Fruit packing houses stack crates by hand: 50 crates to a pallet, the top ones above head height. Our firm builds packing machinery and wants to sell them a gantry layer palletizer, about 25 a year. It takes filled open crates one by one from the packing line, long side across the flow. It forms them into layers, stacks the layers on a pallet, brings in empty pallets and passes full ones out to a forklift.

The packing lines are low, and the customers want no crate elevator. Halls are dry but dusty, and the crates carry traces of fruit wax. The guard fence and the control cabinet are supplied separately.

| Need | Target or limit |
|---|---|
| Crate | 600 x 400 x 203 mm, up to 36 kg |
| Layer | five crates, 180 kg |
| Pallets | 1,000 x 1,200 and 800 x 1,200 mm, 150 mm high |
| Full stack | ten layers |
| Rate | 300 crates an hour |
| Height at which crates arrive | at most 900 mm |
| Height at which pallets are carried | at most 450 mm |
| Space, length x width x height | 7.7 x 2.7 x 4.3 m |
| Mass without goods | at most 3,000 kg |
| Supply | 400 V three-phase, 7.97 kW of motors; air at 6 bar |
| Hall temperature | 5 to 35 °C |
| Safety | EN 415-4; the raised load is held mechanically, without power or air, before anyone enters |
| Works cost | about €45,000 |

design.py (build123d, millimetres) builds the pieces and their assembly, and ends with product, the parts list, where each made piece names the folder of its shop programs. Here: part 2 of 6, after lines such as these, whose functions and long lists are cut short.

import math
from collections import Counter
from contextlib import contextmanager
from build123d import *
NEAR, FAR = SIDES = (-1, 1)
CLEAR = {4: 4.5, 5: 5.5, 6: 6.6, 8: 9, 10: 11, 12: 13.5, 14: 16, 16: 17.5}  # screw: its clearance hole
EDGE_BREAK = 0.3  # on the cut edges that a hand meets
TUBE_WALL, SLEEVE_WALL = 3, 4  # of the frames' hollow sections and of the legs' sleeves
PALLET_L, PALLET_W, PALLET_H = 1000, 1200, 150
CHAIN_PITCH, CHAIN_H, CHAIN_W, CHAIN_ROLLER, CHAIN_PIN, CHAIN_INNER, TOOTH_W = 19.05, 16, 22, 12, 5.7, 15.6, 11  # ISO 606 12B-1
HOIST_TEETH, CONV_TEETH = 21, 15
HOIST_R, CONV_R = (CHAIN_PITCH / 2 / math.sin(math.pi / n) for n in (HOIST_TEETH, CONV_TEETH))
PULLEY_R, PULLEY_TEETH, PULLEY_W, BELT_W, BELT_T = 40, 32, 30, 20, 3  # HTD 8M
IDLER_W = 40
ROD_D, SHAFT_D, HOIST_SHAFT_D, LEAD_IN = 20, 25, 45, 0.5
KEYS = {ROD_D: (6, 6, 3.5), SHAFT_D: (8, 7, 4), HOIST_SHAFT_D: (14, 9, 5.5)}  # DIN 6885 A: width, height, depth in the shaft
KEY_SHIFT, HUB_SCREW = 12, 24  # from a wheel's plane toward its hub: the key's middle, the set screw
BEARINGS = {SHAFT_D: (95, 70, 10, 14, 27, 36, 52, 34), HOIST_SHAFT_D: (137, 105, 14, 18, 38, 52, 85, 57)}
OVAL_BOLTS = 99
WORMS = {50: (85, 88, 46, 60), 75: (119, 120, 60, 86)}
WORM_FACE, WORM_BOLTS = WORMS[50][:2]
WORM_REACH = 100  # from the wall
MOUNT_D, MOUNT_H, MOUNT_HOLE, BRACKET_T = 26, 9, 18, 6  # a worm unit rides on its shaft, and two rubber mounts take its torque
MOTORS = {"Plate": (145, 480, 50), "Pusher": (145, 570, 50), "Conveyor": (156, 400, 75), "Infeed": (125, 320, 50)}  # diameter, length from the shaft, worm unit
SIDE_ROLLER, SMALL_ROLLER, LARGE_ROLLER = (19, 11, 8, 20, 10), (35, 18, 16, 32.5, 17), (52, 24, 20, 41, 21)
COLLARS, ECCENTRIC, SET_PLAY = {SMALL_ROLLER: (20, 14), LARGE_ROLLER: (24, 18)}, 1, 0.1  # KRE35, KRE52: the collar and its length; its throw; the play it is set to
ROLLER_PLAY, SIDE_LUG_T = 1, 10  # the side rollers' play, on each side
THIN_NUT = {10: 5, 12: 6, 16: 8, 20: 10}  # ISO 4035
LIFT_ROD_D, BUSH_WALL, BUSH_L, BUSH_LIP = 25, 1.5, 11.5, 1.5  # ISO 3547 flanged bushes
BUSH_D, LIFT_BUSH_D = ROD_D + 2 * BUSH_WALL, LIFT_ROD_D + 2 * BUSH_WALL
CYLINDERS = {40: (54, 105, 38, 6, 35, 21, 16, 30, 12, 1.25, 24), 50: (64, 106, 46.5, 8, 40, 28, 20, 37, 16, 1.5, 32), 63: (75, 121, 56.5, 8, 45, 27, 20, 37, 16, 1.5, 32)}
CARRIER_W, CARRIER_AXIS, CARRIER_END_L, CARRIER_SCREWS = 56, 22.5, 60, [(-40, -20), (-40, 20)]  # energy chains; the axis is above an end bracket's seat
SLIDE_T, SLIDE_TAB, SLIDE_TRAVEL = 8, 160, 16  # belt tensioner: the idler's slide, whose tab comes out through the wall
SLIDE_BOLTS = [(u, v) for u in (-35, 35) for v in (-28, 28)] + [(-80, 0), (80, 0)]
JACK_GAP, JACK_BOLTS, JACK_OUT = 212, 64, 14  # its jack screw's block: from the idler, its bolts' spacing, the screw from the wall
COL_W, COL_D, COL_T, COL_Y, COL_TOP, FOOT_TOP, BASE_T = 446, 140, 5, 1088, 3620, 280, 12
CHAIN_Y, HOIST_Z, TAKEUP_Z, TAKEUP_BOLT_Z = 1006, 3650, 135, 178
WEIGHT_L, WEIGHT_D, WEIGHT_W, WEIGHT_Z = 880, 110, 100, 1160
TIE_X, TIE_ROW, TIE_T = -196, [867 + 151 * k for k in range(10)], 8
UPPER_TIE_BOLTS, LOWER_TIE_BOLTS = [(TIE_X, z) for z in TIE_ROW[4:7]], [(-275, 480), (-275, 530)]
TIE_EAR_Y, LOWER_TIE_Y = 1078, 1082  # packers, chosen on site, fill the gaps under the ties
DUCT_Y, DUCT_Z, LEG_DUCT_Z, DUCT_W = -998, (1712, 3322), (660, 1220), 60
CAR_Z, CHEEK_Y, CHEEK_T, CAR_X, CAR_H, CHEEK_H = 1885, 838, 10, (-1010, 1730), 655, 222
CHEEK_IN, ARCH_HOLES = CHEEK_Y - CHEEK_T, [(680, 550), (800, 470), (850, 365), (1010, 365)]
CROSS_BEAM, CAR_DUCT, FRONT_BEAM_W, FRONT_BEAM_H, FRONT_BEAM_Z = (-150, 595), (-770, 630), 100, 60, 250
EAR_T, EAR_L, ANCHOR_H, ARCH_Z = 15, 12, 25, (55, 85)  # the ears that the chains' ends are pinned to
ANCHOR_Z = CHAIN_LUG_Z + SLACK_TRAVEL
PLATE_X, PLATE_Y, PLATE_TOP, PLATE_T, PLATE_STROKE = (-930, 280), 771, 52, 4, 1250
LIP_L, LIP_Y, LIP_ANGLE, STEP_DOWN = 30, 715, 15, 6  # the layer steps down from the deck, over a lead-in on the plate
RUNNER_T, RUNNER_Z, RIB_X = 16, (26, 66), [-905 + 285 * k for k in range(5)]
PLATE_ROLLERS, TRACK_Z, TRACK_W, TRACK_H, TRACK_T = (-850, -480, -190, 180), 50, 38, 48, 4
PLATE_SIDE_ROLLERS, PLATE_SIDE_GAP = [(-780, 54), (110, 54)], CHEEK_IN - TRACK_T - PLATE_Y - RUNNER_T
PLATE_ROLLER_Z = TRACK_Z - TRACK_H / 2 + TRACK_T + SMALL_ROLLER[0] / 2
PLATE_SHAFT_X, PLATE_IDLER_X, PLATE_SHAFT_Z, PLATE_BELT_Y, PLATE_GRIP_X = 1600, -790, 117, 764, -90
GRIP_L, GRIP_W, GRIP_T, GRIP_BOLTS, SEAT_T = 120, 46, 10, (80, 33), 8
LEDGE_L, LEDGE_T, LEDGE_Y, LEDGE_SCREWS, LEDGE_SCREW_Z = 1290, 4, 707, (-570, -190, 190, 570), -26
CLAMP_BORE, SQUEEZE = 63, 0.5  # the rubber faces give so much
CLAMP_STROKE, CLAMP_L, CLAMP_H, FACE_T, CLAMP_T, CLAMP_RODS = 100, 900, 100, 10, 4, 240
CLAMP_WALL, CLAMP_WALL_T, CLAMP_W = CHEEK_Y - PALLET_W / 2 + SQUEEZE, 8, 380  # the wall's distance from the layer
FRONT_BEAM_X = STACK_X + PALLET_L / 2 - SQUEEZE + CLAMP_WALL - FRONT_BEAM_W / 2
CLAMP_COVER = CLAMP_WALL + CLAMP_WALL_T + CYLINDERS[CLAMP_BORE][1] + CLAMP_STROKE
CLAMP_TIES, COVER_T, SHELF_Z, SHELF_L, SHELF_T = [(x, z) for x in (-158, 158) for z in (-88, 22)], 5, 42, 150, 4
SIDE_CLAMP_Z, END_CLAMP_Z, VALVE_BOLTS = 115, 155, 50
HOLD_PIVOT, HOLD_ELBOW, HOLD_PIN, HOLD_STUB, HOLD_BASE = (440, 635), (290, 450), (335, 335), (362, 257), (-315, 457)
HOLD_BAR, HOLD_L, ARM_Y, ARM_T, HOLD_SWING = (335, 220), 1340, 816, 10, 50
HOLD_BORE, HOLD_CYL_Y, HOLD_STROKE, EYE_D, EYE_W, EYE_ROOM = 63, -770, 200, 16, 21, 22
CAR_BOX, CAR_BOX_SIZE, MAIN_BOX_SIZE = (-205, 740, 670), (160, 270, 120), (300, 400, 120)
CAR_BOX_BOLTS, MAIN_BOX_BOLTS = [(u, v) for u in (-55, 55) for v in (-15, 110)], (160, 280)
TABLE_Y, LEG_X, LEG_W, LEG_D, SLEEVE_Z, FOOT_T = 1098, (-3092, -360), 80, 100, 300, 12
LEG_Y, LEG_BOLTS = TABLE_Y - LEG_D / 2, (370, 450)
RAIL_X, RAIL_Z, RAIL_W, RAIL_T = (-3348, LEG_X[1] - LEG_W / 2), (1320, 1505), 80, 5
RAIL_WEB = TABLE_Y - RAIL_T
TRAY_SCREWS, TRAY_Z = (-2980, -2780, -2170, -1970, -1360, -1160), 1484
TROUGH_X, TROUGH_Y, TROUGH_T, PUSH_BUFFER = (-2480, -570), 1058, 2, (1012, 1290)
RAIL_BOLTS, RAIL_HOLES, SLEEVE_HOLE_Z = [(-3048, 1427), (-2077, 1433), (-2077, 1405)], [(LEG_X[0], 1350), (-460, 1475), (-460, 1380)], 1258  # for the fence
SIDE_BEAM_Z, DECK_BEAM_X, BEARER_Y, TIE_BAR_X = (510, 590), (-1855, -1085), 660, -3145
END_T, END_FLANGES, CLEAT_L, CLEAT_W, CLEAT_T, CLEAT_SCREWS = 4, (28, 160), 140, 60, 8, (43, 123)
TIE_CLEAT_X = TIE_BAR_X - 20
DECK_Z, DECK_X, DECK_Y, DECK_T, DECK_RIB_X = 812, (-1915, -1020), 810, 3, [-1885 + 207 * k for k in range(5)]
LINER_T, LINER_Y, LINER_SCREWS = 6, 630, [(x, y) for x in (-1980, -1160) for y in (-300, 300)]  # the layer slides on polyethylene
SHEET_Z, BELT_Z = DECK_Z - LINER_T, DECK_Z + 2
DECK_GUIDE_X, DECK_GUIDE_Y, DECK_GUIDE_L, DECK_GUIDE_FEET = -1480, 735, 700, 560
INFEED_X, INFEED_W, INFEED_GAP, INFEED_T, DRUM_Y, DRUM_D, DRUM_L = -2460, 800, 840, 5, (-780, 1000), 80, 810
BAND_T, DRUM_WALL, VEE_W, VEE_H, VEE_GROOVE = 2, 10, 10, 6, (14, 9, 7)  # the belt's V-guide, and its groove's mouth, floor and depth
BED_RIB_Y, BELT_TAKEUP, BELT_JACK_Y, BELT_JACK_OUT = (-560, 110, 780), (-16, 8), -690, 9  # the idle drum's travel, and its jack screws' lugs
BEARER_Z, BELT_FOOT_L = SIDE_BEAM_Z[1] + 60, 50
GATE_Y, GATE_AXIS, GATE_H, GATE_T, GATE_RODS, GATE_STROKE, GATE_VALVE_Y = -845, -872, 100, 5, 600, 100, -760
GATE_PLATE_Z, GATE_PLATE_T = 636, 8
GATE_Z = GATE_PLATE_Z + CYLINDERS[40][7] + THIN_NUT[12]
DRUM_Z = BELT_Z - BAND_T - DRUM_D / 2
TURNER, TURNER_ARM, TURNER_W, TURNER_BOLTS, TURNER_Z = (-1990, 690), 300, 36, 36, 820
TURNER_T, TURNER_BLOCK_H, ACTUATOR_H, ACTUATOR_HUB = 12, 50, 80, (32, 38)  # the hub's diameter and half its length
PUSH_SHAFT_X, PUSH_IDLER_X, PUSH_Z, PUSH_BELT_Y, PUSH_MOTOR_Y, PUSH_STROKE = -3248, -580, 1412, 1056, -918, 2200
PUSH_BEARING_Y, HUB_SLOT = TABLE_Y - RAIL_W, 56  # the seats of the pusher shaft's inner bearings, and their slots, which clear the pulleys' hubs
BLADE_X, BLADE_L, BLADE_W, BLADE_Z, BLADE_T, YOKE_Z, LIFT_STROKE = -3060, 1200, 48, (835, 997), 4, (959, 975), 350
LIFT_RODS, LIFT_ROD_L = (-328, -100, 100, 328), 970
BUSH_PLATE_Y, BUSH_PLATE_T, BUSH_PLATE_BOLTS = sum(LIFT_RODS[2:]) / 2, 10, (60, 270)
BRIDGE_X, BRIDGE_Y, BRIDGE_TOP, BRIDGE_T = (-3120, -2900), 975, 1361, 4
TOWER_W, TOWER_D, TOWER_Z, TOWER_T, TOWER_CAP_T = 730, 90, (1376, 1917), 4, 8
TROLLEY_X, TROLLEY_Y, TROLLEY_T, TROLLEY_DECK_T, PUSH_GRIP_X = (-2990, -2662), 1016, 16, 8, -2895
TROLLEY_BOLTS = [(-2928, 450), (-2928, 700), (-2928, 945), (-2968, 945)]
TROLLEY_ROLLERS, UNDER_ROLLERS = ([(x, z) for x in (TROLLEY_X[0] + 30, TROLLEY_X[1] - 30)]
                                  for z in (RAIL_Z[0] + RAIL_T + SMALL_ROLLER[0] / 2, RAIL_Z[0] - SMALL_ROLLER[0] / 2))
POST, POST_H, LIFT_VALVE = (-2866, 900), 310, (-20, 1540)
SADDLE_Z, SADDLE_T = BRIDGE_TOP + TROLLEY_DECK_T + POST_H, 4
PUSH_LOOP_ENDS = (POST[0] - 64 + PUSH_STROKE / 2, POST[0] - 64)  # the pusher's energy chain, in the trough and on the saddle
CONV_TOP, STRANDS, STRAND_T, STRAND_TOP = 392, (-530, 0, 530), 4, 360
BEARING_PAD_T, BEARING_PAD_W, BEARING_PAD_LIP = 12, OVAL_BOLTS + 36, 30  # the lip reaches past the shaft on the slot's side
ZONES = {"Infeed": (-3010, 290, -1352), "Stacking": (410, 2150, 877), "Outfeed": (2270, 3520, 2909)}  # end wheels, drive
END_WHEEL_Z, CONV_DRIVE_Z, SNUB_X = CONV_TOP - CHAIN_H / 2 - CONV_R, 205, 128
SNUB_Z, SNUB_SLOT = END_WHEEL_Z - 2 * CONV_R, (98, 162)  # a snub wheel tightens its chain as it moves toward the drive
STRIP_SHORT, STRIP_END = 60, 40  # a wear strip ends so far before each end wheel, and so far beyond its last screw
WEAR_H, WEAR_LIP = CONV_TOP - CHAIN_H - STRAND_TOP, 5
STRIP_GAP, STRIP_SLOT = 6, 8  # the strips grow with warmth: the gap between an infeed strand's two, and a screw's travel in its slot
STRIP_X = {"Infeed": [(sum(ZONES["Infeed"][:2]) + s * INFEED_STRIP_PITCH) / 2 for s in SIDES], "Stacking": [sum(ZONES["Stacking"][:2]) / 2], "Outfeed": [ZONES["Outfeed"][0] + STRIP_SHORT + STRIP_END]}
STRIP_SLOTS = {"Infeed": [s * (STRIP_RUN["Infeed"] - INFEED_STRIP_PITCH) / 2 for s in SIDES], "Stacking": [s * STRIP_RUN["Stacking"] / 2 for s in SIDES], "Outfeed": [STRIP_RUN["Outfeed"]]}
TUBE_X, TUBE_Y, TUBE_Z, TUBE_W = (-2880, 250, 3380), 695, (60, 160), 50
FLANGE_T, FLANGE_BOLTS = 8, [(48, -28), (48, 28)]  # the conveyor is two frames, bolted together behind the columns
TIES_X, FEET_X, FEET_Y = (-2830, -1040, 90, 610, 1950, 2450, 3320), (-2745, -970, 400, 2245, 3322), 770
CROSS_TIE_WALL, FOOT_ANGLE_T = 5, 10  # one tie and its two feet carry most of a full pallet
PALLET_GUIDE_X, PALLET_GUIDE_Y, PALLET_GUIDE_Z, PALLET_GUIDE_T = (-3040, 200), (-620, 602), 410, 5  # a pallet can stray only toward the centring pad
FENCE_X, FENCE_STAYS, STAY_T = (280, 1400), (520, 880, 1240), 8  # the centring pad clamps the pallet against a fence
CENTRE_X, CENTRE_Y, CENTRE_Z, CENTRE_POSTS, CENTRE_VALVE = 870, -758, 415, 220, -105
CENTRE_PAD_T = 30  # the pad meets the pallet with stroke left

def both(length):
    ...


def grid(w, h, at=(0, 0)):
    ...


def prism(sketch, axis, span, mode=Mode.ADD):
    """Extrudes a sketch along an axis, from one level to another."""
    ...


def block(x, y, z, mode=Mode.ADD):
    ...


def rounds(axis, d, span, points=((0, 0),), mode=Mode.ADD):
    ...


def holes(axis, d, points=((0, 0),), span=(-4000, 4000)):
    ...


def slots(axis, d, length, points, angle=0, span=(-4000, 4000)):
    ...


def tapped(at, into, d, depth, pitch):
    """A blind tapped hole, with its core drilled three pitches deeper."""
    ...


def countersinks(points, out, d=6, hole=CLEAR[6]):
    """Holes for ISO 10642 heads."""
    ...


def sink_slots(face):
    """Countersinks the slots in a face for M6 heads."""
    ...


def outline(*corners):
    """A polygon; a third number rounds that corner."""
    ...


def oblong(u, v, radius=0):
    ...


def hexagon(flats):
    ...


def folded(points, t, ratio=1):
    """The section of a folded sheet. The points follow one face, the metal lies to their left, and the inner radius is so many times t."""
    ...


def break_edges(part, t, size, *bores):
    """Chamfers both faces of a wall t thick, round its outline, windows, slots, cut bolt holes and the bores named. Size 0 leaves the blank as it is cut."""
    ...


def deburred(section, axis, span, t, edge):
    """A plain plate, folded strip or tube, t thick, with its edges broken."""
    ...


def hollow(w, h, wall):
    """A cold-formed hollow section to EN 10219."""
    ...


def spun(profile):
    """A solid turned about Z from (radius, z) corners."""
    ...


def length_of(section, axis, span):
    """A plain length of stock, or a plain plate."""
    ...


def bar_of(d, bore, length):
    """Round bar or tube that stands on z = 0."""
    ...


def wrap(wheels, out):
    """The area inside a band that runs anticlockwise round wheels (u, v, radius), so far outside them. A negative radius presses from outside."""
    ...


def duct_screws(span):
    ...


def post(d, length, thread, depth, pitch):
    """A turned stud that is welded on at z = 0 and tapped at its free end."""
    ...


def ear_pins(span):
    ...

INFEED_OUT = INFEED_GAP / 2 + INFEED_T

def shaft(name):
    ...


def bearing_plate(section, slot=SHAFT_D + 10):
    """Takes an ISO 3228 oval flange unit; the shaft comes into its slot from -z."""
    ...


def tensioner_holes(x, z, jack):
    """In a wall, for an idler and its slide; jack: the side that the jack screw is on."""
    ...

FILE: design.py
def make_crate_guide():
    with BuildPart() as part:
        block(both(LEDGE_L), (-FACE_T, 0), both(40))
        fixed = LEDGE_SCREWS[1]  # this screw locates it; it slides under the others as it grows
        slots("Y", CLEAR[6], STRIP_SLOT, [(x, 0) for x in LEDGE_SCREWS if x != fixed])
        sink_slots(part.faces().group_by(Axis.Y)[0][0])
        countersinks([(fixed, -FACE_T, 0)], (0, -1, 0))
    return part.part


def make_box_bracket():
    with BuildPart() as part:
        prism(oblong(both(CAR_BOX_SIZE[0]), both(CAR_BOX_SIZE[1] - 10), 8), "X", (0, 5))
        holes("X", 5, CAR_BOX_BOLTS)
    return part.part


def torque_bracket(size):
    """Takes a worm unit's torque. The wall is z = 0 and the shaft is the z axis."""
    face, bolts = WORMS[size][:2]
    back = face + MOUNT_H + BRACKET_T
    with BuildPart() as part:
        prism(folded([(back - 46, 0), (back, 0), (back, WORM_REACH + 30)], BRACKET_T), "X", both(bolts + 40))
        holes("Y", MOUNT_HOLE, grid(bolts, 0, (0, WORM_REACH)))
    return part.part


def make_motor_bracket():
    return torque_bracket(50)


def make_conveyor_bracket():
    return torque_bracket(MOTORS["Conveyor"][2])


def make_layer_plate(edge=EDGE_BREAK):
    """Bare and polished, so that the crates slide off."""
    knee, slope = PLATE_X[0] - 5, math.radians(LIP_ANGLE)
    with BuildPart() as part:
        block(PLATE_X, both(2 * PLATE_Y), (-PLATE_T, 0))
        prism(folded([(PLATE_X[0], 0), (knee, 0), (knee - LIP_L * math.cos(slope), -LIP_L * math.sin(slope))], PLATE_T), "Y", both(2 * LIP_Y))
        for x in PLATE_ROLLERS:
            for s in SIDES:
                prism(Pos(x, s * PLATE_Y) * oblong(both(52), both(48), 5), "Z", (-PLATE_T, 0), Mode.SUBTRACT)  # for a roller's nut
        break_edges(part, PLATE_T, edge)
    return part.part


def make_plate_rib():
    return length_of(hollow(50, 20, 2), "Y", both(2 * PLATE_Y))


def make_plate_runner():
    with BuildPart() as part:
        block(PLATE_X, both(RUNNER_T), RUNNER_Z)
        holes("Y", SMALL_ROLLER[2], [(x, PLATE_ROLLER_Z) for x in PLATE_ROLLERS])  # H7, for KR35
    return part.part


def side_roller_reach(gap):
    return gap - ROLLER_PLAY - SIDE_ROLLER[0] / 2


def side_lug(gap):
    """Reaches across the gap into a channel, and holds a KR19 roller to its web."""
    with BuildPart() as part:
        prism(outline((-20, 0), (20, 0), (20, gap - 2.5, 12), (-20, gap - 2.5, 12)), "Z", (-SIDE_LUG_T, 0))
        holes("Z", SIDE_ROLLER[2], [(0, side_roller_reach(gap))])
    return part.part


def make_runner_lug():
    return side_lug(PLATE_SIDE_GAP)


def make_belt_seat():
    with BuildPart() as part:
        prism(oblong(both(GRIP_L), both(GRIP_W), 3), "Z", (0, SEAT_T))
        holes("Z", 6, grid(*GRIP_BOLTS))
    return part.part


def make_plate_shaft():
    return shaft("Plate shaft")


def make_plate_shaft_hanger():
    """Hangs under the front beam, so that a pulley has a bearing on either side."""
    w, lip = BEARING_PAD_W / 2, BEARING_PAD_LIP
    front, top = FRONT_BEAM_X + FRONT_BEAM_W / 2 - 8 - PLATE_SHAFT_X, FRONT_BEAM_Z - FRONT_BEAM_H / 2 - PLATE_SHAFT_Z
    return bearing_plate(outline((-w, -lip, 8), (w, -lip, 8), (w, lip, 8), (front, top), (-w, top)))


def make_plate_idler_spacer():
    return bar_of(25, 13, CHEEK_IN - SLIDE_T - PLATE_BELT_Y - PULLEY_W / 2)


def make_idler_slide():
    """The wall's inner face is y = 0; the tab goes out toward +y."""
    with BuildPart() as part:
        prism(folded([(-95, -SLIDE_T), (SLIDE_TAB, -SLIDE_T), (SLIDE_TAB, 40)], SLIDE_T, 1.5), "Z", both(50))
        prism(outline((-95, -38, 5), (95, -38), (125, -25), (125, 25), (95, 38), (-95, 38, 5)), "Y", (-SLIDE_T, 0))
        holes("Y", 12.5)
        holes("Y", 8, SLIDE_BOLTS)
    return part.part


def make_jack_block():
    """Its screw pushes an idler's slide; the wall's outer face is y = 0."""
    with BuildPart() as part:
        block(both(20), (0, 25), both(JACK_BOLTS + 20))
        holes("X", 8, [(JACK_OUT, 0)])
        holes("Y", CLEAR[5], grid(0, JACK_BOLTS))
    return part.part


# A clamp unit: x along the layer's side, y away from it, z = 0 at the cylinder's axis

def cylinder_flange(axis, bore, at=(0, 0)):
    """Holes for an ISO 15552 front face."""
    _, _, spacing, screw, collar, *_ = CYLINDERS[bore]
    holes(axis, collar + 0.4, [at])
    holes(axis, CLEAR[screw], grid(spacing, spacing, at))


def make_clamp_wall(edge=EDGE_BREAK):
    with BuildPart() as part:
        prism(oblong(both(CLAMP_W), (-110, 120), 8), "Y", (0, CLAMP_WALL_T))
        cylinder_flange("Y", CLAMP_BORE)
        holes("Y", BUSH_D, grid(CLAMP_RODS, 0))
        break_edges(part, CLAMP_WALL_T, edge)
    return part.part


CLAMP_TIE = (20, CLAMP_COVER - CLAMP_WALL - CLAMP_WALL_T, 8, 18, 1.25)
PUSH_STUD = (30, CLAMP_WALL + CLAMP_WALL_T - CYLINDERS[CLAMP_BORE][7] - THIN_NUT[16] - CLAMP_STROKE - FACE_T - CLAMP_T, 16, 27, 1.5)


def make_clamp_tie():
    return post(*CLAMP_TIE)


def make_push_stud():
    return post(*PUSH_STUD)


def make_clamp_cover(edge=EDGE_BREAK):
    w, collar, passage = CLAMP_W / 2 + COVER_T, CYLINDERS[CLAMP_BORE][4] + 0.4, 14
    with BuildPart() as part:
        prism(folded([(w, -35), (w, COVER_T), (-w, COVER_T), (-w, -35)], COVER_T), "Z", (-110, SHELF_Z + 8))
        holes("Y", collar)
        holes("Y", BUSH_D, grid(CLAMP_RODS, 0))
        holes("Y", CLEAR[8], CLAMP_TIES)
        holes("Y", passage, [(0, -72)])
        break_edges(part, COVER_T, edge, collar, passage)
    return part.part


def make_valve_shelf():
    with BuildPart() as part:
        prism(outline((-135, 0), (-135, -SHELF_L, 30), (135, -SHELF_L, 30), (135, 0)), "Z", (0, SHELF_T))
        holes("Z", 4, grid(VALVE_BOLTS, 0, (0, -40)))
    return part.part


def make_clamp_bar(edge=EDGE_BREAK):
    h = CLAMP_H / 2
    with BuildPart() as part:
        prism(folded([(26, h), (0, h), (0, -h), (26, -h)], CLAMP_T), "X", both(CLAMP_L))
        holes("Y", CLEAR[10], grid(CLAMP_RODS, 0))
        break_edges(part, CLAMP_T, edge)
    return part.part


def make_clamp_face():
    with BuildPart() as part:
        block(both(CLAMP_L), (0, FACE_T), both(CLAMP_H))
        holes("Y", 24, grid(CLAMP_RODS, 0))
    return part.part


CLAMP_ROD = (ROD_D, CLAMP_COVER + 7, 10, 24, 1.5)


def make_clamp_rod():
    return post(*CLAMP_ROD)


def make_holding_bar():
    return length_of(hollow(100, 120, 3), "Y", both(HOLD_L))


def make_holding_stub():
    return length_of(hollow(40, 40, 3), "Y", both(ARM_Y - HOLD_L / 2 + 60))


def make_holding_arm(edge=EDGE_BREAK):
    with BuildPart() as part:
        with BuildSketch(Plane.XZ):
            for a, b in ((HOLD_PIVOT, HOLD_ELBOW), (HOLD_ELBOW, HOLD_STUB)):
                SlotCenterPoint((Vector(a) + Vector(b)) / 2, b, 56)
            with Locations(HOLD_PIVOT):
                SlotCenterToCenter(OVAL_BOLTS - 10, 36, rotation=90)
        extrude(amount=ARM_T / 2, both=True)
        holes("Y", SHAFT_D + 3, [HOLD_PIVOT])
        holes("Y", 10, grid(0, OVAL_BOLTS, HOLD_PIVOT))  # ISO 3228 oval flange unit
        break_edges(part, ARM_T, edge)
    return part.part


SLEEVE_L = CHEEK_IN - ARM_Y + BEARINGS[SHAFT_D][5]
PIVOT_SLEEVE = [(5.5, 0), (12, 0), (12.49, 0.5), (12.49, SLEEVE_L), (16, SLEEVE_L), (16, SLEEVE_L + 2), (5.5, SLEEVE_L + 2)]
BASE_POST = (30, CHEEK_IN + HOLD_CYL_Y - EYE_ROOM / 2, 12, 21, 1.75)
ARM_POST = (30, ARM_Y + HOLD_CYL_Y - EYE_ROOM / 2, 12, 21, 1.75)


def make_pivot_sleeve():
    return spun(PIVOT_SLEEVE)


def make_base_post():
    return post(*BASE_POST)


def make_arm_post():
    return post(*ARM_POST)


# Table

def make_leg_sleeve(edge=EDGE_BREAK):
    with BuildPart() as part:
        prism(hollow(LEG_W, LEG_D, SLEEVE_WALL), "Z", (SLEEVE_Z, RAIL_Z[0]))
        break_edges(part, SLEEVE_WALL, edge)
        holes("Y", CLEAR[10], [(0, SLEEVE_HOLE_Z)], (0, LEG_D))
        holes("Y", CLEAR[10], [(0, z) for z in LEG_BOLTS], (-LEG_D, 0))
    return part.part


def make_leg_insert():
    with BuildPart() as part:
        prism(hollow(LEG_W - 10, LEG_D - 10, 5), "Z", (FOOT_T, 520))
        holes("Y", CLEAR[10], [(0, z) for z in LEG_BOLTS], (-LEG_D, 0))
    return part.part


def make_leg_nut_bar():
    with BuildPart() as part:
        block(both(30), (0, 10), (LEG_BOLTS[0] - 20, 515))
        holes("Y", 10, [(0, z) for z in LEG_BOLTS])
    return part.part


def make_inner_leg():
    with BuildPart() as part:
        prism(hollow(LEG_W, LEG_D, 4), "Z", (FOOT_T, RAIL_Z[1]))
        holes("X", 4, [(0, z) for z in duct_screws(LEG_DUCT_Z)], (-LEG_W, 0))
    return part.part


def make_leg_foot():
    with BuildPart() as part:
        prism(oblong(both(LEG_W + 12), (-112, 86), 5), "Z", (0, FOOT_T))
        holes("Z", CLEAR[16], [(0, -82)])  # M16 floor anchor
    return part.part


def trough_screws():
    return [(PUSH_LOOP_ENDS[0] - u, v) for u, v in CARRIER_SCREWS]


def rail(side, edge):
    """The pusher's rollers run on both faces of its lower flange, which are masked from the powder; the outer face lies on y = 0."""
    w, cleat, upper = RAIL_W * side, side * (CLEAT_W / 2 - RAIL_W), (PUSH_Z, RAIL_Z[1])
    with BuildPart() as part:
        prism(folded([(-w, RAIL_Z[0]), (0, RAIL_Z[0]), (0, RAIL_Z[1]), (-w, RAIL_Z[1])][::side], RAIL_T), "X", RAIL_X)
        slots("Y", SHAFT_D + 10, 200, [(PUSH_SHAFT_X - 100, PUSH_Z)])
        holes("Y", CLEAR[10], grid(*[BEARINGS[SHAFT_D][1]] * 2, (PUSH_SHAFT_X, PUSH_Z)))  # UCF205
        holes("Z", CLEAR[8], [(RAIL_X[0] + u, cleat) for u in CLEAT_SCREWS])
        holes("Z", CLEAR[8], [(TIE_CLEAT_X + u, cleat) for u in CLEAT_SCREWS], upper)
        holes("Z", CLEAR[8], grid(*GRIP_BOLTS, (PUSH_GRIP_X, side * (PUSH_BELT_Y - TABLE_Y))), upper)  # a key reaches the belt clamp's screws
        tensioner_holes(PUSH_IDLER_X, PUSH_Z, -1)
        holes("Y", CLEAR[6], [(x, TRAY_Z) for x in TRAY_SCREWS])
        holes("Y", CLEAR[10], RAIL_HOLES)
        holes("Y", 6, RAIL_BOLTS)
        if side == FAR:
            holes("Z", 4, [(x, TROUGH_Y - TABLE_Y + y) for x, y in trough_screws()], upper)
        break_edges(part, RAIL_T, edge)
    return part.part


def make_near_rail(edge=EDGE_BREAK):
    return rail(NEAR, edge)


def make_far_rail(edge=EDGE_BREAK):
    return rail(FAR, edge)


def make_cable_tray():
    """An angle under the rail's upper flange."""
    middle = sum(TRAY_SCREWS) / len(TRAY_SCREWS)
    with BuildPart() as part:
        prism(outline((0, 0), (30, 0), (30, 4), (4, 4), (4, 30), (0, 30)), "X", both(TRAY_SCREWS[-1] - TRAY_SCREWS[0] + 80))
        holes("Y", CLEAR[6], [(x - middle, 20) for x in TRAY_SCREWS])
    return part.part


def make_chain_trough(edge=EDGE_BREAK):
    """The pusher's energy chain lies in it, on the far rail."""
    w = CARRIER_W / 2 + 2 * TROUGH_T
    with BuildPart() as part:
        prism(folded([(-w, 40), (-w, 0), (w, 0), (w, 40)], TROUGH_T), "X", TROUGH_X)
        holes("Z", CLEAR[5], trough_screws())
        break_edges(part, TROUGH_T, edge)
    return part.part


def make_end_beam(edge=EDGE_BREAK):
    """Its top flange covers the pusher's shaft as far as the motor."""
    inner = TABLE_Y - RAIL_W - 5
    with BuildPart() as part:
        block((-END_T, 0), both(2 * TABLE_Y), RAIL_Z)
        for s, z, start, reach in zip(SIDES, RAIL_Z, (-inner, PUSH_MOTOR_Y + 100), END_FLANGES):
            block((-END_T, 0), (start - 5, inner + 5), (z, z - 3 * s * END_T), Mode.SUBTRACT)  # bend relief
            prism(folded([(-END_T, z - 30 * s), (-END_T, z), (reach, z)][::-s], END_T), "Y", (start, inner))
        holes("X", MOUNT_D + 2, grid(0, WORM_BOLTS, (PUSH_MOTOR_Y, PUSH_Z)))
        break_edges(part, END_T, edge)
    return part.part


def make_rail_cleat():
    """Is bolted inside a rail's flange, and carries the end beam or the tie bar."""
    with BuildPart() as part:
        block((0, CLEAT_L), both(CLEAT_W), both(CLEAT_T))
        holes("Z", 8, [(x, 0) for x in CLEAT_SCREWS])
    return part.part


def make_motor_pad():
    with BuildPart() as part:
        block((0, BRACKET_T), both(50), both(WORM_BOLTS + 50))
        holes("X", MOUNT_HOLE, grid(0, WORM_BOLTS))
    return part.part


def make_tie_bar():
    return length_of(hollow(30, 30, 2), "Y", both(2 * (TABLE_Y - RAIL_W)))


def make_side_beam(edge=EDGE_BREAK):
    return deburred(hollow(60, SIDE_BEAM_Z[1] - SIDE_BEAM_Z[0], TUBE_WALL), "X", (LEG_X[0] + LEG_W / 2, LEG_X[1] - LEG_W / 2), TUBE_WALL, edge)


def make_low_cross_beam(edge=EDGE_BREAK):
    return deburred(hollow(LEG_W, 80, TUBE_WALL), "Y", both(2 * (TABLE_Y - LEG_D)), TUBE_WALL, edge)


def make_deck_beam():
    return length_of(hollow(120, 40, 3), "Y", both(2 * TABLE_Y - 40))


def belt_feet(y=0):
    return grid(INFEED_GAP - BELT_FOOT_L, 2 * y, (INFEED_X, 0))


def make_belt_bearer(edge=EDGE_BREAK):
    """The belt's feet are bolted to its top wall; the socket wrench goes through the lower one."""
    with BuildPart() as part:
        prism(hollow(60, 60, TUBE_WALL), "X", (LEG_X[0] + LEG_W / 2, DECK_BEAM_X[0] - 60))
        break_edges(part, TUBE_WALL, edge)
        holes("Z", CLEAR[8], belt_feet())
        holes("Z", 20, belt_feet(), (-30, 0))
    return part.part


def make_belt_foot():
    with BuildPart() as part:
        block(both(BELT_FOOT_L), both(40), (0, 10))
        holes("Z", 8)
    return part.part


def make_upper_tie(edge=EDGE_BREAK):
    """Laps an inner leg's outer face, and ties it to its column."""
    leg = LEG_X[1] - LEG_W / 2 + 8
    with BuildPart() as part:
        prism(outline((leg, 1440), (TIE_X + 36, 1440, 10), (TIE_X + 36, 1800, 10), (-238, 1800, 10), (-278, 1755, 20), (-285, 1560, 10), (-372, 1560, 30), (leg, RAIL_Z[1])), "Y", both(TIE_T))
        slots("Y", CLEAR[10], 10, UPPER_TIE_BOLTS, 90)
        holes("Y", 9, [(-252, 1480 + 50 * k) for k in range(6)])  # for the fence
        break_edges(part, TIE_T, edge)
    return part.part


def make_lower_tie():
    leg, x = LEG_X[1] + LEG_W / 2, LOWER_TIE_BOLTS[0][0]
    with BuildPart() as part:
        prism(outline((leg, 300), (x + 35, 300, 10), (x + 35, 580, 10), (leg, 580)), "Y", both(TIE_T))
        slots("Y", CLEAR[10], 10, LOWER_TIE_BOLTS, 90)
        holes("Y", 9, [(x, 330 + 50 * k) for k in range(3)])  # for the fence
    return part.part


def packer(bolts, t):
    (x, low), (_, high) = bolts[0], bolts[-1]
    with BuildPart() as part:
        block((x - 20, x + 20), both(t), (low - 20, high + 20))
        holes("Y", CLEAR[10], bolts)
    return part.part


def make_upper_packer():
    return packer(UPPER_TIE_BOLTS, TABLE_Y - COL_Y)


def make_lower_packer():
    return packer(LOWER_TIE_BOLTS, LOWER_TIE_Y - TIE_EAR_Y)


def make_buffer_pad():
    with BuildPart() as part:
        prism(oblong(both(50), both(50), 6), "Z", (0, 12))
        holes("Z", 10)
    return part.part


def deck_guide_feet(side):
    return grid(DECK_GUIDE_FEET, 0, (DECK_GUIDE_X, side * DECK_GUIDE_Y))


def make_deck(edge=EDGE_BREAK):
    low = SIDE_BEAM_Z[1] + 40 - SHEET_Z
    with BuildPart() as part:
        prism(folded([(DECK_Y, low), (DECK_Y, 0), (-DECK_Y, 0), (-DECK_Y, low)], DECK_T), "X", DECK_X)
        block((INFEED_X + INFEED_OUT + 2, DECK_X[0]), both(2 * LINER_Y), (-DECK_T, 0))  # reaches to the belt's frame
        holes("Z", CLEAR[8], deck_guide_feet(NEAR) + deck_guide_feet(FAR))
        holes("Z", CLEAR[6] + 1, LINER_SCREWS)
        break_edges(part, DECK_T, edge)
    return part.part


def make_deck_liner():
    with BuildPart() as part:
        block((INFEED_X + INFEED_OUT + 2, DECK_X[1]), both(2 * LINER_Y), (-LINER_T, 0))
        fixed, *others = LINER_SCREWS  # the first, beside the infeed belt, locates it; the slots point toward that one
        for x, y in others:
            slots("Z", CLEAR[6], STRIP_SLOT, [(x, y)], math.degrees(math.atan2(y - fixed[1], x - fixed[0])))
        sink_slots(part.faces().group_by(Axis.Z)[-1][0])
        countersinks([(*fixed, 0)], (0, 0, 1))
    return part.part


def make_deck_rib():
    return length_of(hollow(40, 40, 2), "Y", both(2 * DECK_Y - 4 * DECK_T))


def make_deck_guide():
    return length_of(hollow(50, 50, 2), "X", both(DECK_GUIDE_L))


def make_deck_guide_foot():
    with BuildPart() as part:
        block(both(50), both(40), (0, 12))
        holes("Z", 8)
    return part.part


def make_belt_side(edge=EDGE_BREAK):
    """The drums drop into its slots; jack screws push the idle drum's bearings along theirs."""
    y0, y1, top, low = DRUM_Y[0] - 85, DRUM_Y[1] + 75, BELT_Z - BAND_T, DRUM_Z - 80
    idle, travel = DRUM_Y[0] + sum(BELT_TAKEUP) / 2, BELT_TAKEUP[1] - BELT_TAKEUP[0]
    with BuildPart() as part:
        prism(outline((y0, top, 25), (y0, DRUM_Z - 35, 20), (y0 + 130, low, 20), (y1, low, 8), (y1, top, 25)), "X", both(INFEED_T))
        for s in SIDES:
            block(both(INFEED_T), (s * BEARER_Y - 24, s * BEARER_Y + 24), (BEARER_Z, low))
        prism(Pos(idle, DRUM_Z) * oblong(both(travel + SHAFT_D + 3), (-SHAFT_D / 2 - 3, 60), 12), "X", both(INFEED_T), Mode.SUBTRACT)
        slots("X", CLEAR[10], travel, grid(OVAL_BOLTS, 0, (idle, DRUM_Z)))
        slots("X", SHAFT_D + 10, 100, [(DRUM_Y[1], DRUM_Z + 50)], 90)
        holes("X", CLEAR[10], grid(OVAL_BOLTS, 0, (DRUM_Y[1], DRUM_Z)))
        break_edges(part, INFEED_T, edge)
    return part.part


def make_belt_jack_lug():
    with BuildPart() as part:
        block((0, 20), (0, 15), both(30))
        holes("Y", 8, [(BELT_JACK_OUT, 0)])
    return part.part


def make_slider_bed():
    """One half; the belt's V-guide runs between the two."""
    y0, y1 = DRUM_Y[0] + 80, DRUM_Y[1] - 80
    return length_of(folded([(y1, -35), (y1, 0), (y0, 0), (y0, -35)], 3), "X", both((INFEED_GAP - VEE_GROOVE[0]) / 2))


def make_bed_rib():
    with BuildPart() as part:
        block(both(INFEED_GAP), both(5), (-45, 0))
        block(both(VEE_GROOVE[0]), both(5), (-6, 0), Mode.SUBTRACT)
    return part.part


def make_drum_tube():
    r, middle, (mouth, floor, depth) = DRUM_D / 2, DRUM_L / 2, VEE_GROOVE
    return spun([(r - DRUM_WALL, 0), (r, 0), (r, middle - mouth / 2), (r - depth, middle - floor / 2), (r - depth, middle + floor / 2), (r, middle + mouth / 2), (r, DRUM_L), (r - DRUM_WALL, DRUM_L)])


def make_drum_disc():
    return bar_of(DRUM_D - 2 * DRUM_WALL - 0.2, SHAFT_D + 0.2, 10)


def make_drive_drum_shaft():
    return shaft("Drive drum shaft")


def make_idle_drum_shaft():
    return shaft("Idle drum shaft")


def make_row_stop():
    """Rises beyond the belt's end."""
    y = GATE_Y - GATE_AXIS
    with BuildPart() as part:
        prism(folded([(-20, 0), (y, 0), (y, GATE_H)], GATE_T), "X", both(INFEED_W))
        holes("Z", CLEAR[12])
        holes("Z", CLEAR[10], grid(GATE_RODS, 0))
    return part.part


GATE_ROD = (ROD_D, GATE_Z - SIDE_BEAM_Z[1] + GATE_STROKE + 12, 10, 24, 1.5)

def make_row_stop_rod():
    return post(*GATE_ROD)


def make_row_stop_guide():
    with BuildPart() as part:
        block(both(40), (-22, -BEARER_Y - 30 - GATE_AXIS), (SIDE_BEAM_Z[1], BEARER_Z))
        holes("Z", BUSH_D)
    return part.part


def make_row_stop_plate():
    with BuildPart() as part:
        block(both(90), (-35, -BEARER_Y - 30 - GATE_AXIS), (0, GATE_PLATE_T))
        cylinder_flange("Z", 40)
        holes("Z", 4, grid(VALVE_BOLTS, 0, (0, GATE_VALVE_Y - GATE_AXIS)))
    return part.part


def make_turner_bracket():
    """Its two bushes carry the turner's shaft, so that the actuator under it takes only torque."""
    with BuildPart() as part:
        block((INFEED_X + INFEED_OUT - TURNER[0], 35), both(80), (-TURNER_BLOCK_H, 0))
        holes("Z", BUSH_D)
        for p in grid(TURNER_BOLTS, TURNER_BOLTS):
            tapped((*p, -TURNER_BLOCK_H), (0, 0, 1), 6, 14, 1)
    return part.part


def make_turner_shaft():
    return shaft("Turner shaft")


def make_turner_arm(edge=EDGE_BREAK):
    """Swings its post into the path of a crate, which the belt turns round it by some 75 degrees; the row stop squares it."""
    with BuildPart() as part:
        with BuildSketch():
            SlotCenterPoint((0, TURNER_ARM / 2), (0, TURNER_ARM), TURNER_W)
            Circle(ROD_D / 2 + 0.1, mode=Mode.SUBTRACT)
        extrude(amount=TURNER_T)
        holes("Z", 10, [(0, TURNER_ARM)])
        break_edges(part, TURNER_T, edge)
    return part.part


def make_turner_stop():
    return length_of(oblong((-45, -25), (-TURNER_W / 2 - 20, -TURNER_W / 2)), "Z", (0, 15))


# Pusher

def make_pusher_shaft():
    return shaft("Pusher shaft")


def make_pusher_shaft_web():
    """Stands between two cleats of the end beam, so that a pulley has a bearing on either side; x is upright."""
    low, high = (z - s * (RAIL_T + CLEAT_T) - PUSH_Z for s, z in zip(SIDES, RAIL_Z))
    return bearing_plate(oblong((low, high), (-BEARING_PAD_LIP, PUSH_SHAFT_X - RAIL_X[0])), HUB_SLOT)


def make_pusher_idler_spacer():
    return bar_of(25, 13, RAIL_WEB - SLIDE_T - PUSH_BELT_Y - PULLEY_W / 2)


def make_bridge(edge=EDGE_BREAK):
    x0, x1 = BRIDGE_X
    with BuildPart() as part:
        prism(folded([(x1, -60), (x1, 0), (x0, 0), (x0, -60)], BRIDGE_T), "Y", both(2 * BRIDGE_Y))
        prism(oblong((BLADE_X - 36, BLADE_X + 36), both(72), 8), "Z", both(20), Mode.SUBTRACT)
        holes("Z", LIFT_BUSH_D + 11, [(BLADE_X, y) for y in LIFT_RODS])
        slots("Z", CLEAR[10], 6, [(x, s * y) for x, y in TROLLEY_BOLTS for s in SIDES], 90)  # the trolleys are set to the rails
        break_edges(part, BRIDGE_T, edge)
    return part.part


def make_tower_base(edge=EDGE_BREAK):
    with BuildPart() as part:
        prism(oblong(both(TOWER_D), both(TOWER_W)), "Z", (0, TOWER_Z[0] - BRIDGE_TOP))
        cylinder_flange("Z", 50)
        holes("Z", LIFT_BUSH_D, [(0, y) for y in LIFT_RODS])  # H7
        break_edges(part, TOWER_Z[0] - BRIDGE_TOP, edge)
    return part.part


def make_tower_cap(edge=EDGE_BREAK):
    with BuildPart() as part:
        prism(oblong(both(TOWER_D), both(TOWER_W)), "Z", (0, TOWER_CAP_T))
        prism(oblong(both(68), both(100), 5), "Z", both(40), Mode.SUBTRACT)  # the cylinder goes in here
        slots("Z", 50, 100, grid(0, 2 * BUSH_PLATE_Y), 90)
        holes("Z", LIFT_BUSH_D + 2, [(0, y) for y in LIFT_RODS])
        holes("Z", 6, [p for s in SIDES for p in grid(*BUSH_PLATE_BOLTS, (0, s * BUSH_PLATE_Y))])
        break_edges(part, TOWER_CAP_T, edge)
    return part.part


def make_bush_plate():
    """Is lined up on two rods, and then bolted to the tower's cap."""
    with BuildPart() as part:
        prism(oblong(*(both(size + 20) for size in BUSH_PLATE_BOLTS), 6), "Z", (0, BUSH_PLATE_T))
        prism(oblong(both(54), both(170), 6), "Z", (0, BUSH_PLATE_T), Mode.SUBTRACT)
        holes("Z", LIFT_BUSH_D, [(0, y - BUSH_PLATE_Y) for y in LIFT_RODS[2:]])  # H7
        holes("Z", 7, grid(*BUSH_PLATE_BOLTS))
    return part.part


def make_tower_arch(edge=EDGE_BREAK):
    w, h = TOWER_W / 2, TOWER_Z[1] - TOWER_Z[0]
    return deburred(outline((-w, 0), (60 - w, 0), (60 - w, h - 65, 110), (w - 60, h - 65, 110), (w - 60, 0), (w, 0), (w, h), (-w, h)), "X", both(TOWER_T), TOWER_T, edge)


def make_tower_side():
    return length_of(oblong(both(TOWER_D - 2 * TOWER_T), (0, TOWER_Z[1] - TOWER_Z[0])), "Y", both(TOWER_T))


def make_tower_valve_plate(edge=EDGE_BREAK):
    y, z = LIFT_VALVE
    with BuildPart() as part:
        prism(outline((y - 85, z - 75, 20), (TOWER_W / 2 - 10, z - 75), (TOWER_W / 2 - 10, z + 130), (230, z + 60, 120), (y - 85, z + 75, 20)), "X", (0, TOWER_T))
        holes("X", 4, grid(VALVE_BOLTS, 0, LIFT_VALVE))
        break_edges(part, TOWER_T, edge)
    return part.part


def make_blade_plate(edge=EDGE_BREAK):
    w, (low, high) = BLADE_L / 2, BLADE_Z
    return deburred(outline((-w, low), (w, low), (w, high), (385, high), (365, YOKE_Z[1]), (-365, YOKE_Z[1]), (-385, high), (-w, high)), "X", both(BLADE_T), BLADE_T, edge)


def make_blade_end():
    """Closes the blade's end and its shoulder."""
    return length_of(folded([(0, BLADE_Z[0]), (0, BLADE_Z[1]), (385 - BLADE_L / 2, BLADE_Z[1])], BLADE_T), "X", both(BLADE_W - 2 * BLADE_T))


def make_blade_yoke():
    with BuildPart() as part:
        block(both(BLADE_W - 2 * BLADE_T), both(TOWER_W), YOKE_Z)
        holes("Z", 16)  # M16 x 1.5, for the piston rod
        holes("Z", CLEAR[10], [(0, y) for y in LIFT_RODS])
    return part.part


LIFT_ROD = (LIFT_ROD_D, LIFT_ROD_L, 10, 24, 1.5)


def make_lift_rod():
    return post(*LIFT_ROD)


def make_trolley_deck(edge=EDGE_BREAK):
    """Its tongue reaches into the rail, under the belt."""
    (x0, x1), (g0, g1), tip = TROLLEY_X, (PUSH_GRIP_X + u for u in both(GRIP_L)), PUSH_BELT_Y + 24
    with BuildPart() as part:
        prism(outline((-2950, 400, 8), (-2780, 400, 30), (x1, 620, 30), (x1, TROLLEY_Y), (g1, TROLLEY_Y), (g1, tip, 4), (g0, tip, 4), (g0, TROLLEY_Y),
                      (x0, TROLLEY_Y), (x0, 910, 10), (-2950, 870, 10)), "Z", both(TROLLEY_DECK_T))
        holes("Z", CLEAR[10], TROLLEY_BOLTS)
        holes("Z", 26, [POST])  # for the lift's hose and lead
        holes("Z", 6, grid(*GRIP_BOLTS, (PUSH_GRIP_X, PUSH_BELT_Y)))
        break_edges(part, TROLLEY_DECK_T, edge)
    return part.part


def make_trolley_side(edge=EDGE_BREAK):
    with BuildPart() as part:
        x0, x1 = TROLLEY_X
        prism(outline((x0, BRIDGE_TOP), (x0, 1270, 8), (x1, 1270, 8), (x1, BRIDGE_TOP)), "Y", both(TROLLEY_T))
        holes("Y", SMALL_ROLLER[2], TROLLEY_ROLLERS)  # H7, for KR35
        holes("Y", COLLARS[SMALL_ROLLER][0], UNDER_ROLLERS)  # H7, for KRE35
        break_edges(part, TROLLEY_T, edge)
    return part.part


def make_trolley_lug():
    return side_lug(RAIL_WEB - TROLLEY_Y)


def make_cable_post():
    return length_of(hollow(40, 40, 3), "Z", (0, POST_H))


def make_cable_saddle():
    """Reaches over the trough, and carries the energy chain's moving end."""
    reach = TROUGH_Y - POST[1]
    with BuildPart() as part:
        prism(folded([(-42, 30), (-42, 0), (42, 0), (42, 30)], SADDLE_T), "Y", (-25, reach - 45))
        block(both(64), (reach - 45, reach + CARRIER_W / 2), (0, SADDLE_T))
        holes("Z", 26)
        holes("Z", 4, [(PUSH_LOOP_ENDS[1] - POST[0] - u, reach + v) for u, v in CARRIER_SCREWS])
    return part.part


# Pallet conveyor

def make_base_tube(edge=EDGE_BREAK):
    return deburred(hollow(TUBE_W, TUBE_Z[1] - TUBE_Z[0], TUBE_WALL), "X", (0, TUBE_X[1] - TUBE_X[0] - FLANGE_T), TUBE_WALL, edge)


def make_tube_flange():
    with BuildPart() as part:
        prism(oblong((-TUBE_W / 2, 68), both(TUBE_Z[1] - TUBE_Z[0]), 6), "X", both(FLANGE_T))
        holes("X", CLEAR[10], FLANGE_BOLTS)
    return part.part


def make_cross_tie():
    return length_of(hollow(100, 50, CROSS_TIE_WALL), "Y", both(2 * TUBE_Y - TUBE_W))


def make_foot_bracket():
    with BuildPart() as part:
        prism(outline((0, 0), (80, 0), (80, FOOT_ANGLE_T), (FOOT_ANGLE_T, FOOT_ANGLE_T), (FOOT_ANGLE_T, 80), (0, 80)), "X", both(100))
        holes("Z", CLEAR[16], [(0, FEET_Y - TUBE_Y - TUBE_W / 2)])
    return part.part


def strands(zone):
    """Empty pallets need no middle strand."""
    return STRANDS[::2] if zone == "Infeed" else STRANDS


def zone_idlers(zone):
    """Two end wheels, and two snub wheels that wrap the chain round the drive."""
    x0, x1, drive = ZONES[zone]
    return [(x0, END_WHEEL_Z), (x1, END_WHEEL_Z)] + grid(2 * SNUB_X, 0, (drive, SNUB_Z))


def strip_screws(zone):
    return sorted(x + u for x in STRIP_X[zone] for u in (0, *STRIP_SLOTS[zone]))


def strand_side(zone, edge, horn=False):
    x0, x1, drive = ZONES[zone]
    end = [(x1 + 30, STRAND_TOP, 5), (x1 + 40, 430, 8), (x1 + 65, 430, 8), (x1 + 65, 320, 30)] if horn else [(x1 + 28, STRAND_TOP, 20), (x1 + 28, 314, 20)]
    with BuildPart() as part:
        prism(outline((x0 - 28, STRAND_TOP, 20), *end, (x1 - 150, 300, 15), (x1 - 150, TUBE_Z[1]), (x0 + 150, TUBE_Z[1]), (x0 + 150, 300, 15), (x0 - 28, 314, 20)), "Y", both(STRAND_T))
        holes("Y", CLEAR[16], zone_idlers(zone)[:2])
        slots("Y", CLEAR[16], SNUB_SLOT[1] - SNUB_SLOT[0], grid(sum(SNUB_SLOT), 0, (drive, SNUB_Z)))  # take-ups
        holes("Y", CLEAR[10], grid(300, 0, (drive, CONV_DRIVE_Z - 10)))
        slots("Y", SHAFT_D + 10, 100, [(drive, CONV_DRIVE_Z - 50)], 90)
        break_edges(part, STRAND_T, edge)
    return part.part


def make_bearing_pad():
    return bearing_plate(oblong(both(BEARING_PAD_W), (-BEARING_PAD_LIP, 38), 8))


def strand_top(zone):
    x0, x1, _ = ZONES[zone]
    with BuildPart() as part:
        block((x0 + STRIP_SHORT, x1 - STRIP_SHORT), both(IDLER_W), (-6, 0))
        holes("Z", 6, [(x, 0) for x in strip_screws(zone)])
    return part.part


def wear_strip(zone):
    """The screw at its origin locates it; it slides under the others as it grows."""
    slotted = STRIP_SLOTS[zone]
    span = min(0, *slotted) - STRIP_END, max(slotted) + STRIP_END
    with BuildPart() as part:
        block(span, both(IDLER_W + 2 * STRAND_T), (0, WEAR_H + WEAR_LIP))
        block(span, both(CHAIN_W + 2), (WEAR_H, WEAR_H + WEAR_LIP), Mode.SUBTRACT)  # guides the chain
        slots("Z", CLEAR[6], STRIP_SLOT, [(x, 0) for x in slotted])
        sink_slots(part.faces().filter_by(Plane.XY).group_by(Axis.Z)[1][0])
        countersinks([(0, 0, WEAR_H)], (0, 0, 1))
    return part.part


def make_infeed_side(edge=EDGE_BREAK):
    return strand_side("Infeed", edge)


def make_stacking_side(edge=EDGE_BREAK):
    return strand_side("Stacking", edge)


def make_outfeed_side(edge=EDGE_BREAK):
    return strand_side("Outfeed", edge, horn=True)  # the horns stop the full pallet


def make_infeed_top():
    return strand_top("Infeed")


def make_stacking_top():
    return strand_top("Stacking")


def make_outfeed_top():
    return strand_top("Outfeed")


def make_infeed_wear_strip():
    return wear_strip("Infeed")


def make_stacking_wear_strip():
    return wear_strip("Stacking")


def make_outfeed_wear_strip():
    return wear_strip("Outfeed")


def make_conveyor_shaft():
    return shaft("Conveyor shaft")


def flared_guide(x0, x1, edge):
    """Flared at its start, to lead an empty pallet in."""
    return deburred(folded([(x0, 45), (x0 + 110, 0), (x1, 0)], PALLET_GUIDE_T), "Z", both(50), PALLET_GUIDE_T, edge)


def make_pallet_guide(edge=EDGE_BREAK):
    return flared_guide(*PALLET_GUIDE_X, edge)


def make_pallet_fence(edge=EDGE_BREAK):
    return flared_guide(*FENCE_X, edge)


def make_fence_stay(edge=EDGE_BREAK):
    """Is welded behind the far base tube, and reaches over its cables to the fence."""
    tube, face, top = TUBE_Y + TUBE_W / 2, PALLET_W / 2 + 5, PALLET_GUIDE_Z + 20
    return deburred(outline((tube, TUBE_Z[0] + 10), (tube + 45, TUBE_Z[0] + 10), (tube + 45, 230, 30), (face + 30, top, 10), (face, top), (face, top - 55), (tube, 205, 20)), "X", both(STAY_T), STAY_T, edge)


def make_guide_stay():
    """Stands on a cross tie and holds a pallet guide."""
    face, top = 5, PALLET_GUIDE_Z + 20
    return length_of(outline((face - 30, TUBE_Z[1]), (face + 40, TUBE_Z[1]), (face + 30, top, 10), (face, top), (face, top - 60)), "X", both(STAY_T))


def make_centring_post(edge=EDGE_BREAK):
    return deburred(hollow(50, 30, TUBE_WALL), "Z", (TUBE_Z[0], CENTRE_Z - 45), TUBE_WALL, edge)


def make_centring_plate():
    with BuildPart() as part:
        w = CENTRE_POSTS / 2 + 25
        prism(outline((-w, -135, 5), (w, -135, 5), (w, -35, 20), (45, 40, 20), (-45, 40, 20), (-w, -35, 20)), "Y", (0, 8))
        cylinder_flange("Y", 40)
        holes("Y", 4, grid(VALVE_BOLTS, 0, (0, CENTRE_VALVE)))
    return part.part


def make_centring_pad():
    with BuildPart() as part:
        block(both(360), (0, CENTRE_PAD_T), both(50))
        chamfer(part.edges().filter_by(Axis.X, reverse=True), EDGE_BREAK)
        holes("Y", 12)  # M12 x 1.25
    return part.part


# Bought parts

HEX = {6: (10, 4, 5.2), 8: (13, 5.3, 6.8), 10: (16, 6.4, 8.4), 12: (18, 7.5, 10.8), 14: (21, 8.8, 12.8), 16: (24, 10, 14.8), 20: (30, 12.5, 18)}  # flats, head, nut


def make_bolt(d, length):
    with BuildPart() as part:
        prism(hexagon(HEX[d][0]), "Z", (0, HEX[d][1]))
        rounds("Z", d, (-length, 0))
    return part.part


def make_cap_screw(d, length):
    with BuildPart() as part:
        rounds("Z", 1.5 * d + 1, (0, d))
        rounds("Z", d, (-length, 0))
        prism(hexagon(min(d - 1, 6)), "Z", (d / 2, d), Mode.SUBTRACT)
    return part.part


def make_sunk_screw(d, length):
    with BuildPart() as part:
        add(spun([(0, 0), (1.12 * d, 0), (d / 2, -0.62 * d), (d / 2, -length), (0, -length)]))
        prism(hexagon(d - 2), "Z", (-2.5, 0), Mode.SUBTRACT)
    return part.part


def make_set_screw(d, length):
    with BuildPart() as part:
        rounds("Z", d, (-length, 0))
        prism(hexagon(d / 2), "Z", (-2, 0), Mode.SUBTRACT)
    return part.part


def make_nut(d, thin=False):
    with BuildPart() as part:
        prism(hexagon(HEX[d][0]), "Z", (0, THIN_NUT[d] if thin else HEX[d][2]))
        holes("Z", d)
    return part.part


def make_shoulder_screw():
    r, length = EYE_D / 2 - 0.02, EYE_ROOM + 3
    with BuildPart() as part:
        add(spun([(0, -18), (6, -18), (6, 0), (r, 0), (r, length), (12, length), (12, length + 10), (0, length + 10)]))
        prism(hexagon(8), "Z", (length + 4, length + 10), Mode.SUBTRACT)
    return part.part


def make_eye_washer():
    return bar_of(30, 17, 3)


def make_tie_washer():
    return bar_of(20, 10.5, 2)


def make_rubber_mount():
    """Two rubber collars with steel faces, on a sleeve that the bolt draws up on."""
    r, neck, top = MOUNT_D / 2, MOUNT_HOLE / 2, 2 * MOUNT_H + BRACKET_T
    return spun([(CLEAR[8] / 2, 0), (r, 0), (r, MOUNT_H), (neck, MOUNT_H), (neck, top - MOUNT_H), (r, top - MOUNT_H), (neck, top), (CLEAR[8] / 2, top)])


def make_key(d, lengths):
    (width, height, _), length = KEYS[d], lengths[d]
    with BuildPart() as part:
        with BuildSketch(Plane.YZ):
            SlotOverall(length, width, rotation=90)
        extrude(amount=height)
    return part.part


def keyed_bore(d, screw_at):
    """An H7 bore along z with its DIN 6885 keyway toward +x, and an M6 set screw from -x."""
    width, height, depth = KEYS[d]
    holes("Z", d)
    block((0, d / 2 + height - depth + 0.3), both(width), both(400), Mode.SUBTRACT)
    holes("X", 6, [(0, screw_at)], (-d / 2 - 14, 0))


def toothed_disc(teeth, radius):
    with BuildSketch() as sketch:
        Circle(radius + 4)
        with PolarLocations(radius, teeth):
            Polygon((-2, -5.5), (6, -9), (6, 9), (-2, 5.5), align=None, mode=Mode.SUBTRACT)
            Circle(CHAIN_ROLLER / 2 + 0.1, mode=Mode.SUBTRACT)
    return sketch.sketch


def make_hoist_sprocket():
    with BuildPart() as part:
        prism(toothed_disc(HOIST_TEETH, HOIST_R), "Z", both(TOOTH_W))
        rounds("Z", 72, (-13, 38))
        keyed_bore(HOIST_SHAFT_D, HUB_SCREW)
    return part.part


def make_conveyor_sprocket():
    with BuildPart() as part:
        prism(toothed_disc(CONV_TEETH, CONV_R), "Z", both(TOOTH_W))
        rounds("Z", 50, both(IDLER_W - 4))
        keyed_bore(SHAFT_D, HUB_SCREW / 2)
    return part.part


def make_takeup_sprocket():
    with BuildPart() as part:
        prism(toothed_disc(HOIST_TEETH, HOIST_R), "Z", both(TOOTH_W))
        holes("Z", 26.1)
    return part.part


def make_takeup_bearing():
    return spun([(8, -IDLER_W / 2), (13, -IDLER_W / 2), (13, IDLER_W / 2), (8, IDLER_W / 2)])


def make_conveyor_idler():
    with BuildPart() as part:
        prism(toothed_disc(CONV_TEETH, CONV_R), "Z", both(TOOTH_W))
        rounds("Z", 26, both(IDLER_W))
        holes("Z", 16)
    return part.part


def chain(wheels):
    with BuildPart() as part:
        prism(wrap(wheels, CHAIN_ROLLER / 2) - wrap(wheels, -CHAIN_ROLLER / 2), "Y", both(CHAIN_W))
        holes("Y", 2 * abs(wheels[0][2]) + 8.2, [w[:2] for w in wheels])
        for s in SIDES:
            prism(wrap(wheels, CHAIN_H / 2) - wrap(wheels, -CHAIN_H / 2), "Y", (s * (TOOTH_W / 2 + 0.1), s * CHAIN_W / 2))
    return part.part


def make_lift_chain():
    # Two lengths, pinned to the carriage's anchor and the counterweight's jaw; the connecting links' plates run on past these
    with BuildPart() as part:
        add(chain([(0, TAKEUP_Z, HOIST_R), (0, HOIST_Z, HOIST_R)]))
        for x, z, span in ((HOIST_R, CAR_Z + ANCHOR_Z, (0, ANCHOR_H)), (-HOIST_R, WEIGHT_Z + WEIGHT_L, ARCH_Z)):
            low, high = (z + pin for pin in ear_pins(span))
            block((x - CHAIN_H, x + CHAIN_H), both(CHAIN_INNER), (low - CHAIN_PITCH + CHAIN_H / 2, high + CHAIN_PITCH - CHAIN_H / 2), Mode.SUBTRACT)
            rounds("Y", CHAIN_PIN, both(CHAIN_W), [(x, low), (x, high)])
    return part.part


def make_pallet_chain(zone):
    first, last, snub0, snub1 = zone_idlers(zone)
    return chain([(*last, CONV_R), (*first, CONV_R), (*snub0, -CONV_R), (ZONES[zone][2], CONV_DRIVE_Z, CONV_R), (*snub1, -CONV_R)])


def pulley_rim():
    with BuildSketch() as sketch:
        Circle(PULLEY_R)
        with PolarLocations(PULLEY_R - 0.8, PULLEY_TEETH):
            Circle(2.6, mode=Mode.SUBTRACT)
    prism(sketch.sketch, "Z", both(BELT_W + 3))
    for s in SIDES:
        rounds("Z", 2 * PULLEY_R + 7, (s * (BELT_W + 3) / 2, s * (BELT_W + 6) / 2))


def make_drive_pulley():
    with BuildPart() as part:
        pulley_rim()
        rounds("Z", 50, (0, HUB_SCREW + 7))
        keyed_bore(SHAFT_D, HUB_SCREW)
    return part.part


def make_idler_pulley():
    with BuildPart() as part:
        pulley_rim()
        holes("Z", 22.1)
    return part.part


def make_idler_bearing():
    return spun([(6, -PULLEY_W / 2), (11, -PULLEY_W / 2), (11, PULLEY_W / 2), (6, PULLEY_W / 2)])


def make_toothed_belt(x0, x1):
    wheels = [(x0, 0, PULLEY_R), (x1, 0, PULLEY_R)]
    return length_of(wrap(wheels, BELT_T) - wrap(wheels, 0), "Y", both(BELT_W))


def make_belt_clamp():
    """Its grooves take seven teeth of each end of an HTD 8M belt."""
    with BuildPart() as part:
        block(both(GRIP_L), both(GRIP_W), (0, GRIP_T))
        holes("Y", 5.2, [(8 * k - 52, 0.8) for k in range(14)])
        holes("Z", CLEAR[6], grid(*GRIP_BOLTS))
    return part.part


def make_infeed_belt():
    wheels = [(y, 0, DRUM_D / 2) for y in DRUM_Y]
    with BuildPart() as part:
        prism(wrap(wheels, BAND_T) - wrap(wheels, 0), "X", both(INFEED_W))
        prism(wrap(wheels, BAND_T / 2) - wrap(wheels, -VEE_H), "X", both(VEE_W - 2))  # the V-guide, at its mean width
    return part.part


def bearing_bolts(d, oval):
    return grid(OVAL_BOLTS, 0) if oval else grid(BEARINGS[d][1], BEARINGS[d][1])


def make_bearing_housing(d, oval=False):
    side, spacing, bolt, flange, high, _, seat, ring = BEARINGS[d]
    with BuildPart() as part:
        if oval:
            prism(wrap([(OVAL_BOLTS / 2, 0, 15), (0, 0, 34), (-OVAL_BOLTS / 2, 0, 15), (0, 0, 34)], 0), "Z", (0, flange))
        else:
            prism(oblong(both(side), both(side), (side - spacing) / 2), "Z", (0, flange))
        add(spun([(0, flange), (0.63 * seat, flange), (0.59 * seat, high, 2), (seat / 2, high), (seat / 2, high - 3), (0, high - 3)]))
        rounds("Y", 6, (0, 0.6 * seat + 8), [(0, flange + 5)])  # grease nipple
        holes("Z", ring + 0.1)
        holes("Z", bolt + 2, bearing_bolts(d, oval))
    return part.part


def make_bearing_ring(d):
    high, ring = BEARINGS[d][5], BEARINGS[d][7]
    with BuildPart() as part:
        rounds("Z", ring, (2, high))
        holes("Z", d)
        chamfer(part.edges().filter_by(GeomType.CIRCLE), 0.6)
        holes("X", 6, [(0, high - 4.5)], (-ring, 0))
    return part.part


def finned_motor(d, span, at):
    """A TEFC motor along x: end shield, finned frame, and the cowl over brake, encoder and fan."""
    x0, x1 = span
    cowl = x0 + 0.5 * (x1 - x0)
    with BuildSketch() as fins:
        with Locations(at):
            Circle(d / 2 - 10)
            with PolarLocations(d / 2 - 8, 24):
                Rectangle(12, 4)
    prism(fins.sketch, "X", (x0, cowl))
    rounds("X", d - 6, (x0, x0 + 25), [at])
    with Locations(Plane((cowl, *at), z_dir=(1, 0, 0))):
        add(spun([(0, 0), (d / 2, 0), (d / 2, x1 - cowl, d / 6), (d / 3 - 4, x1 - cowl), (d / 3 - 4, x1 - cowl - 2), (0, x1 - cowl - 2)]))
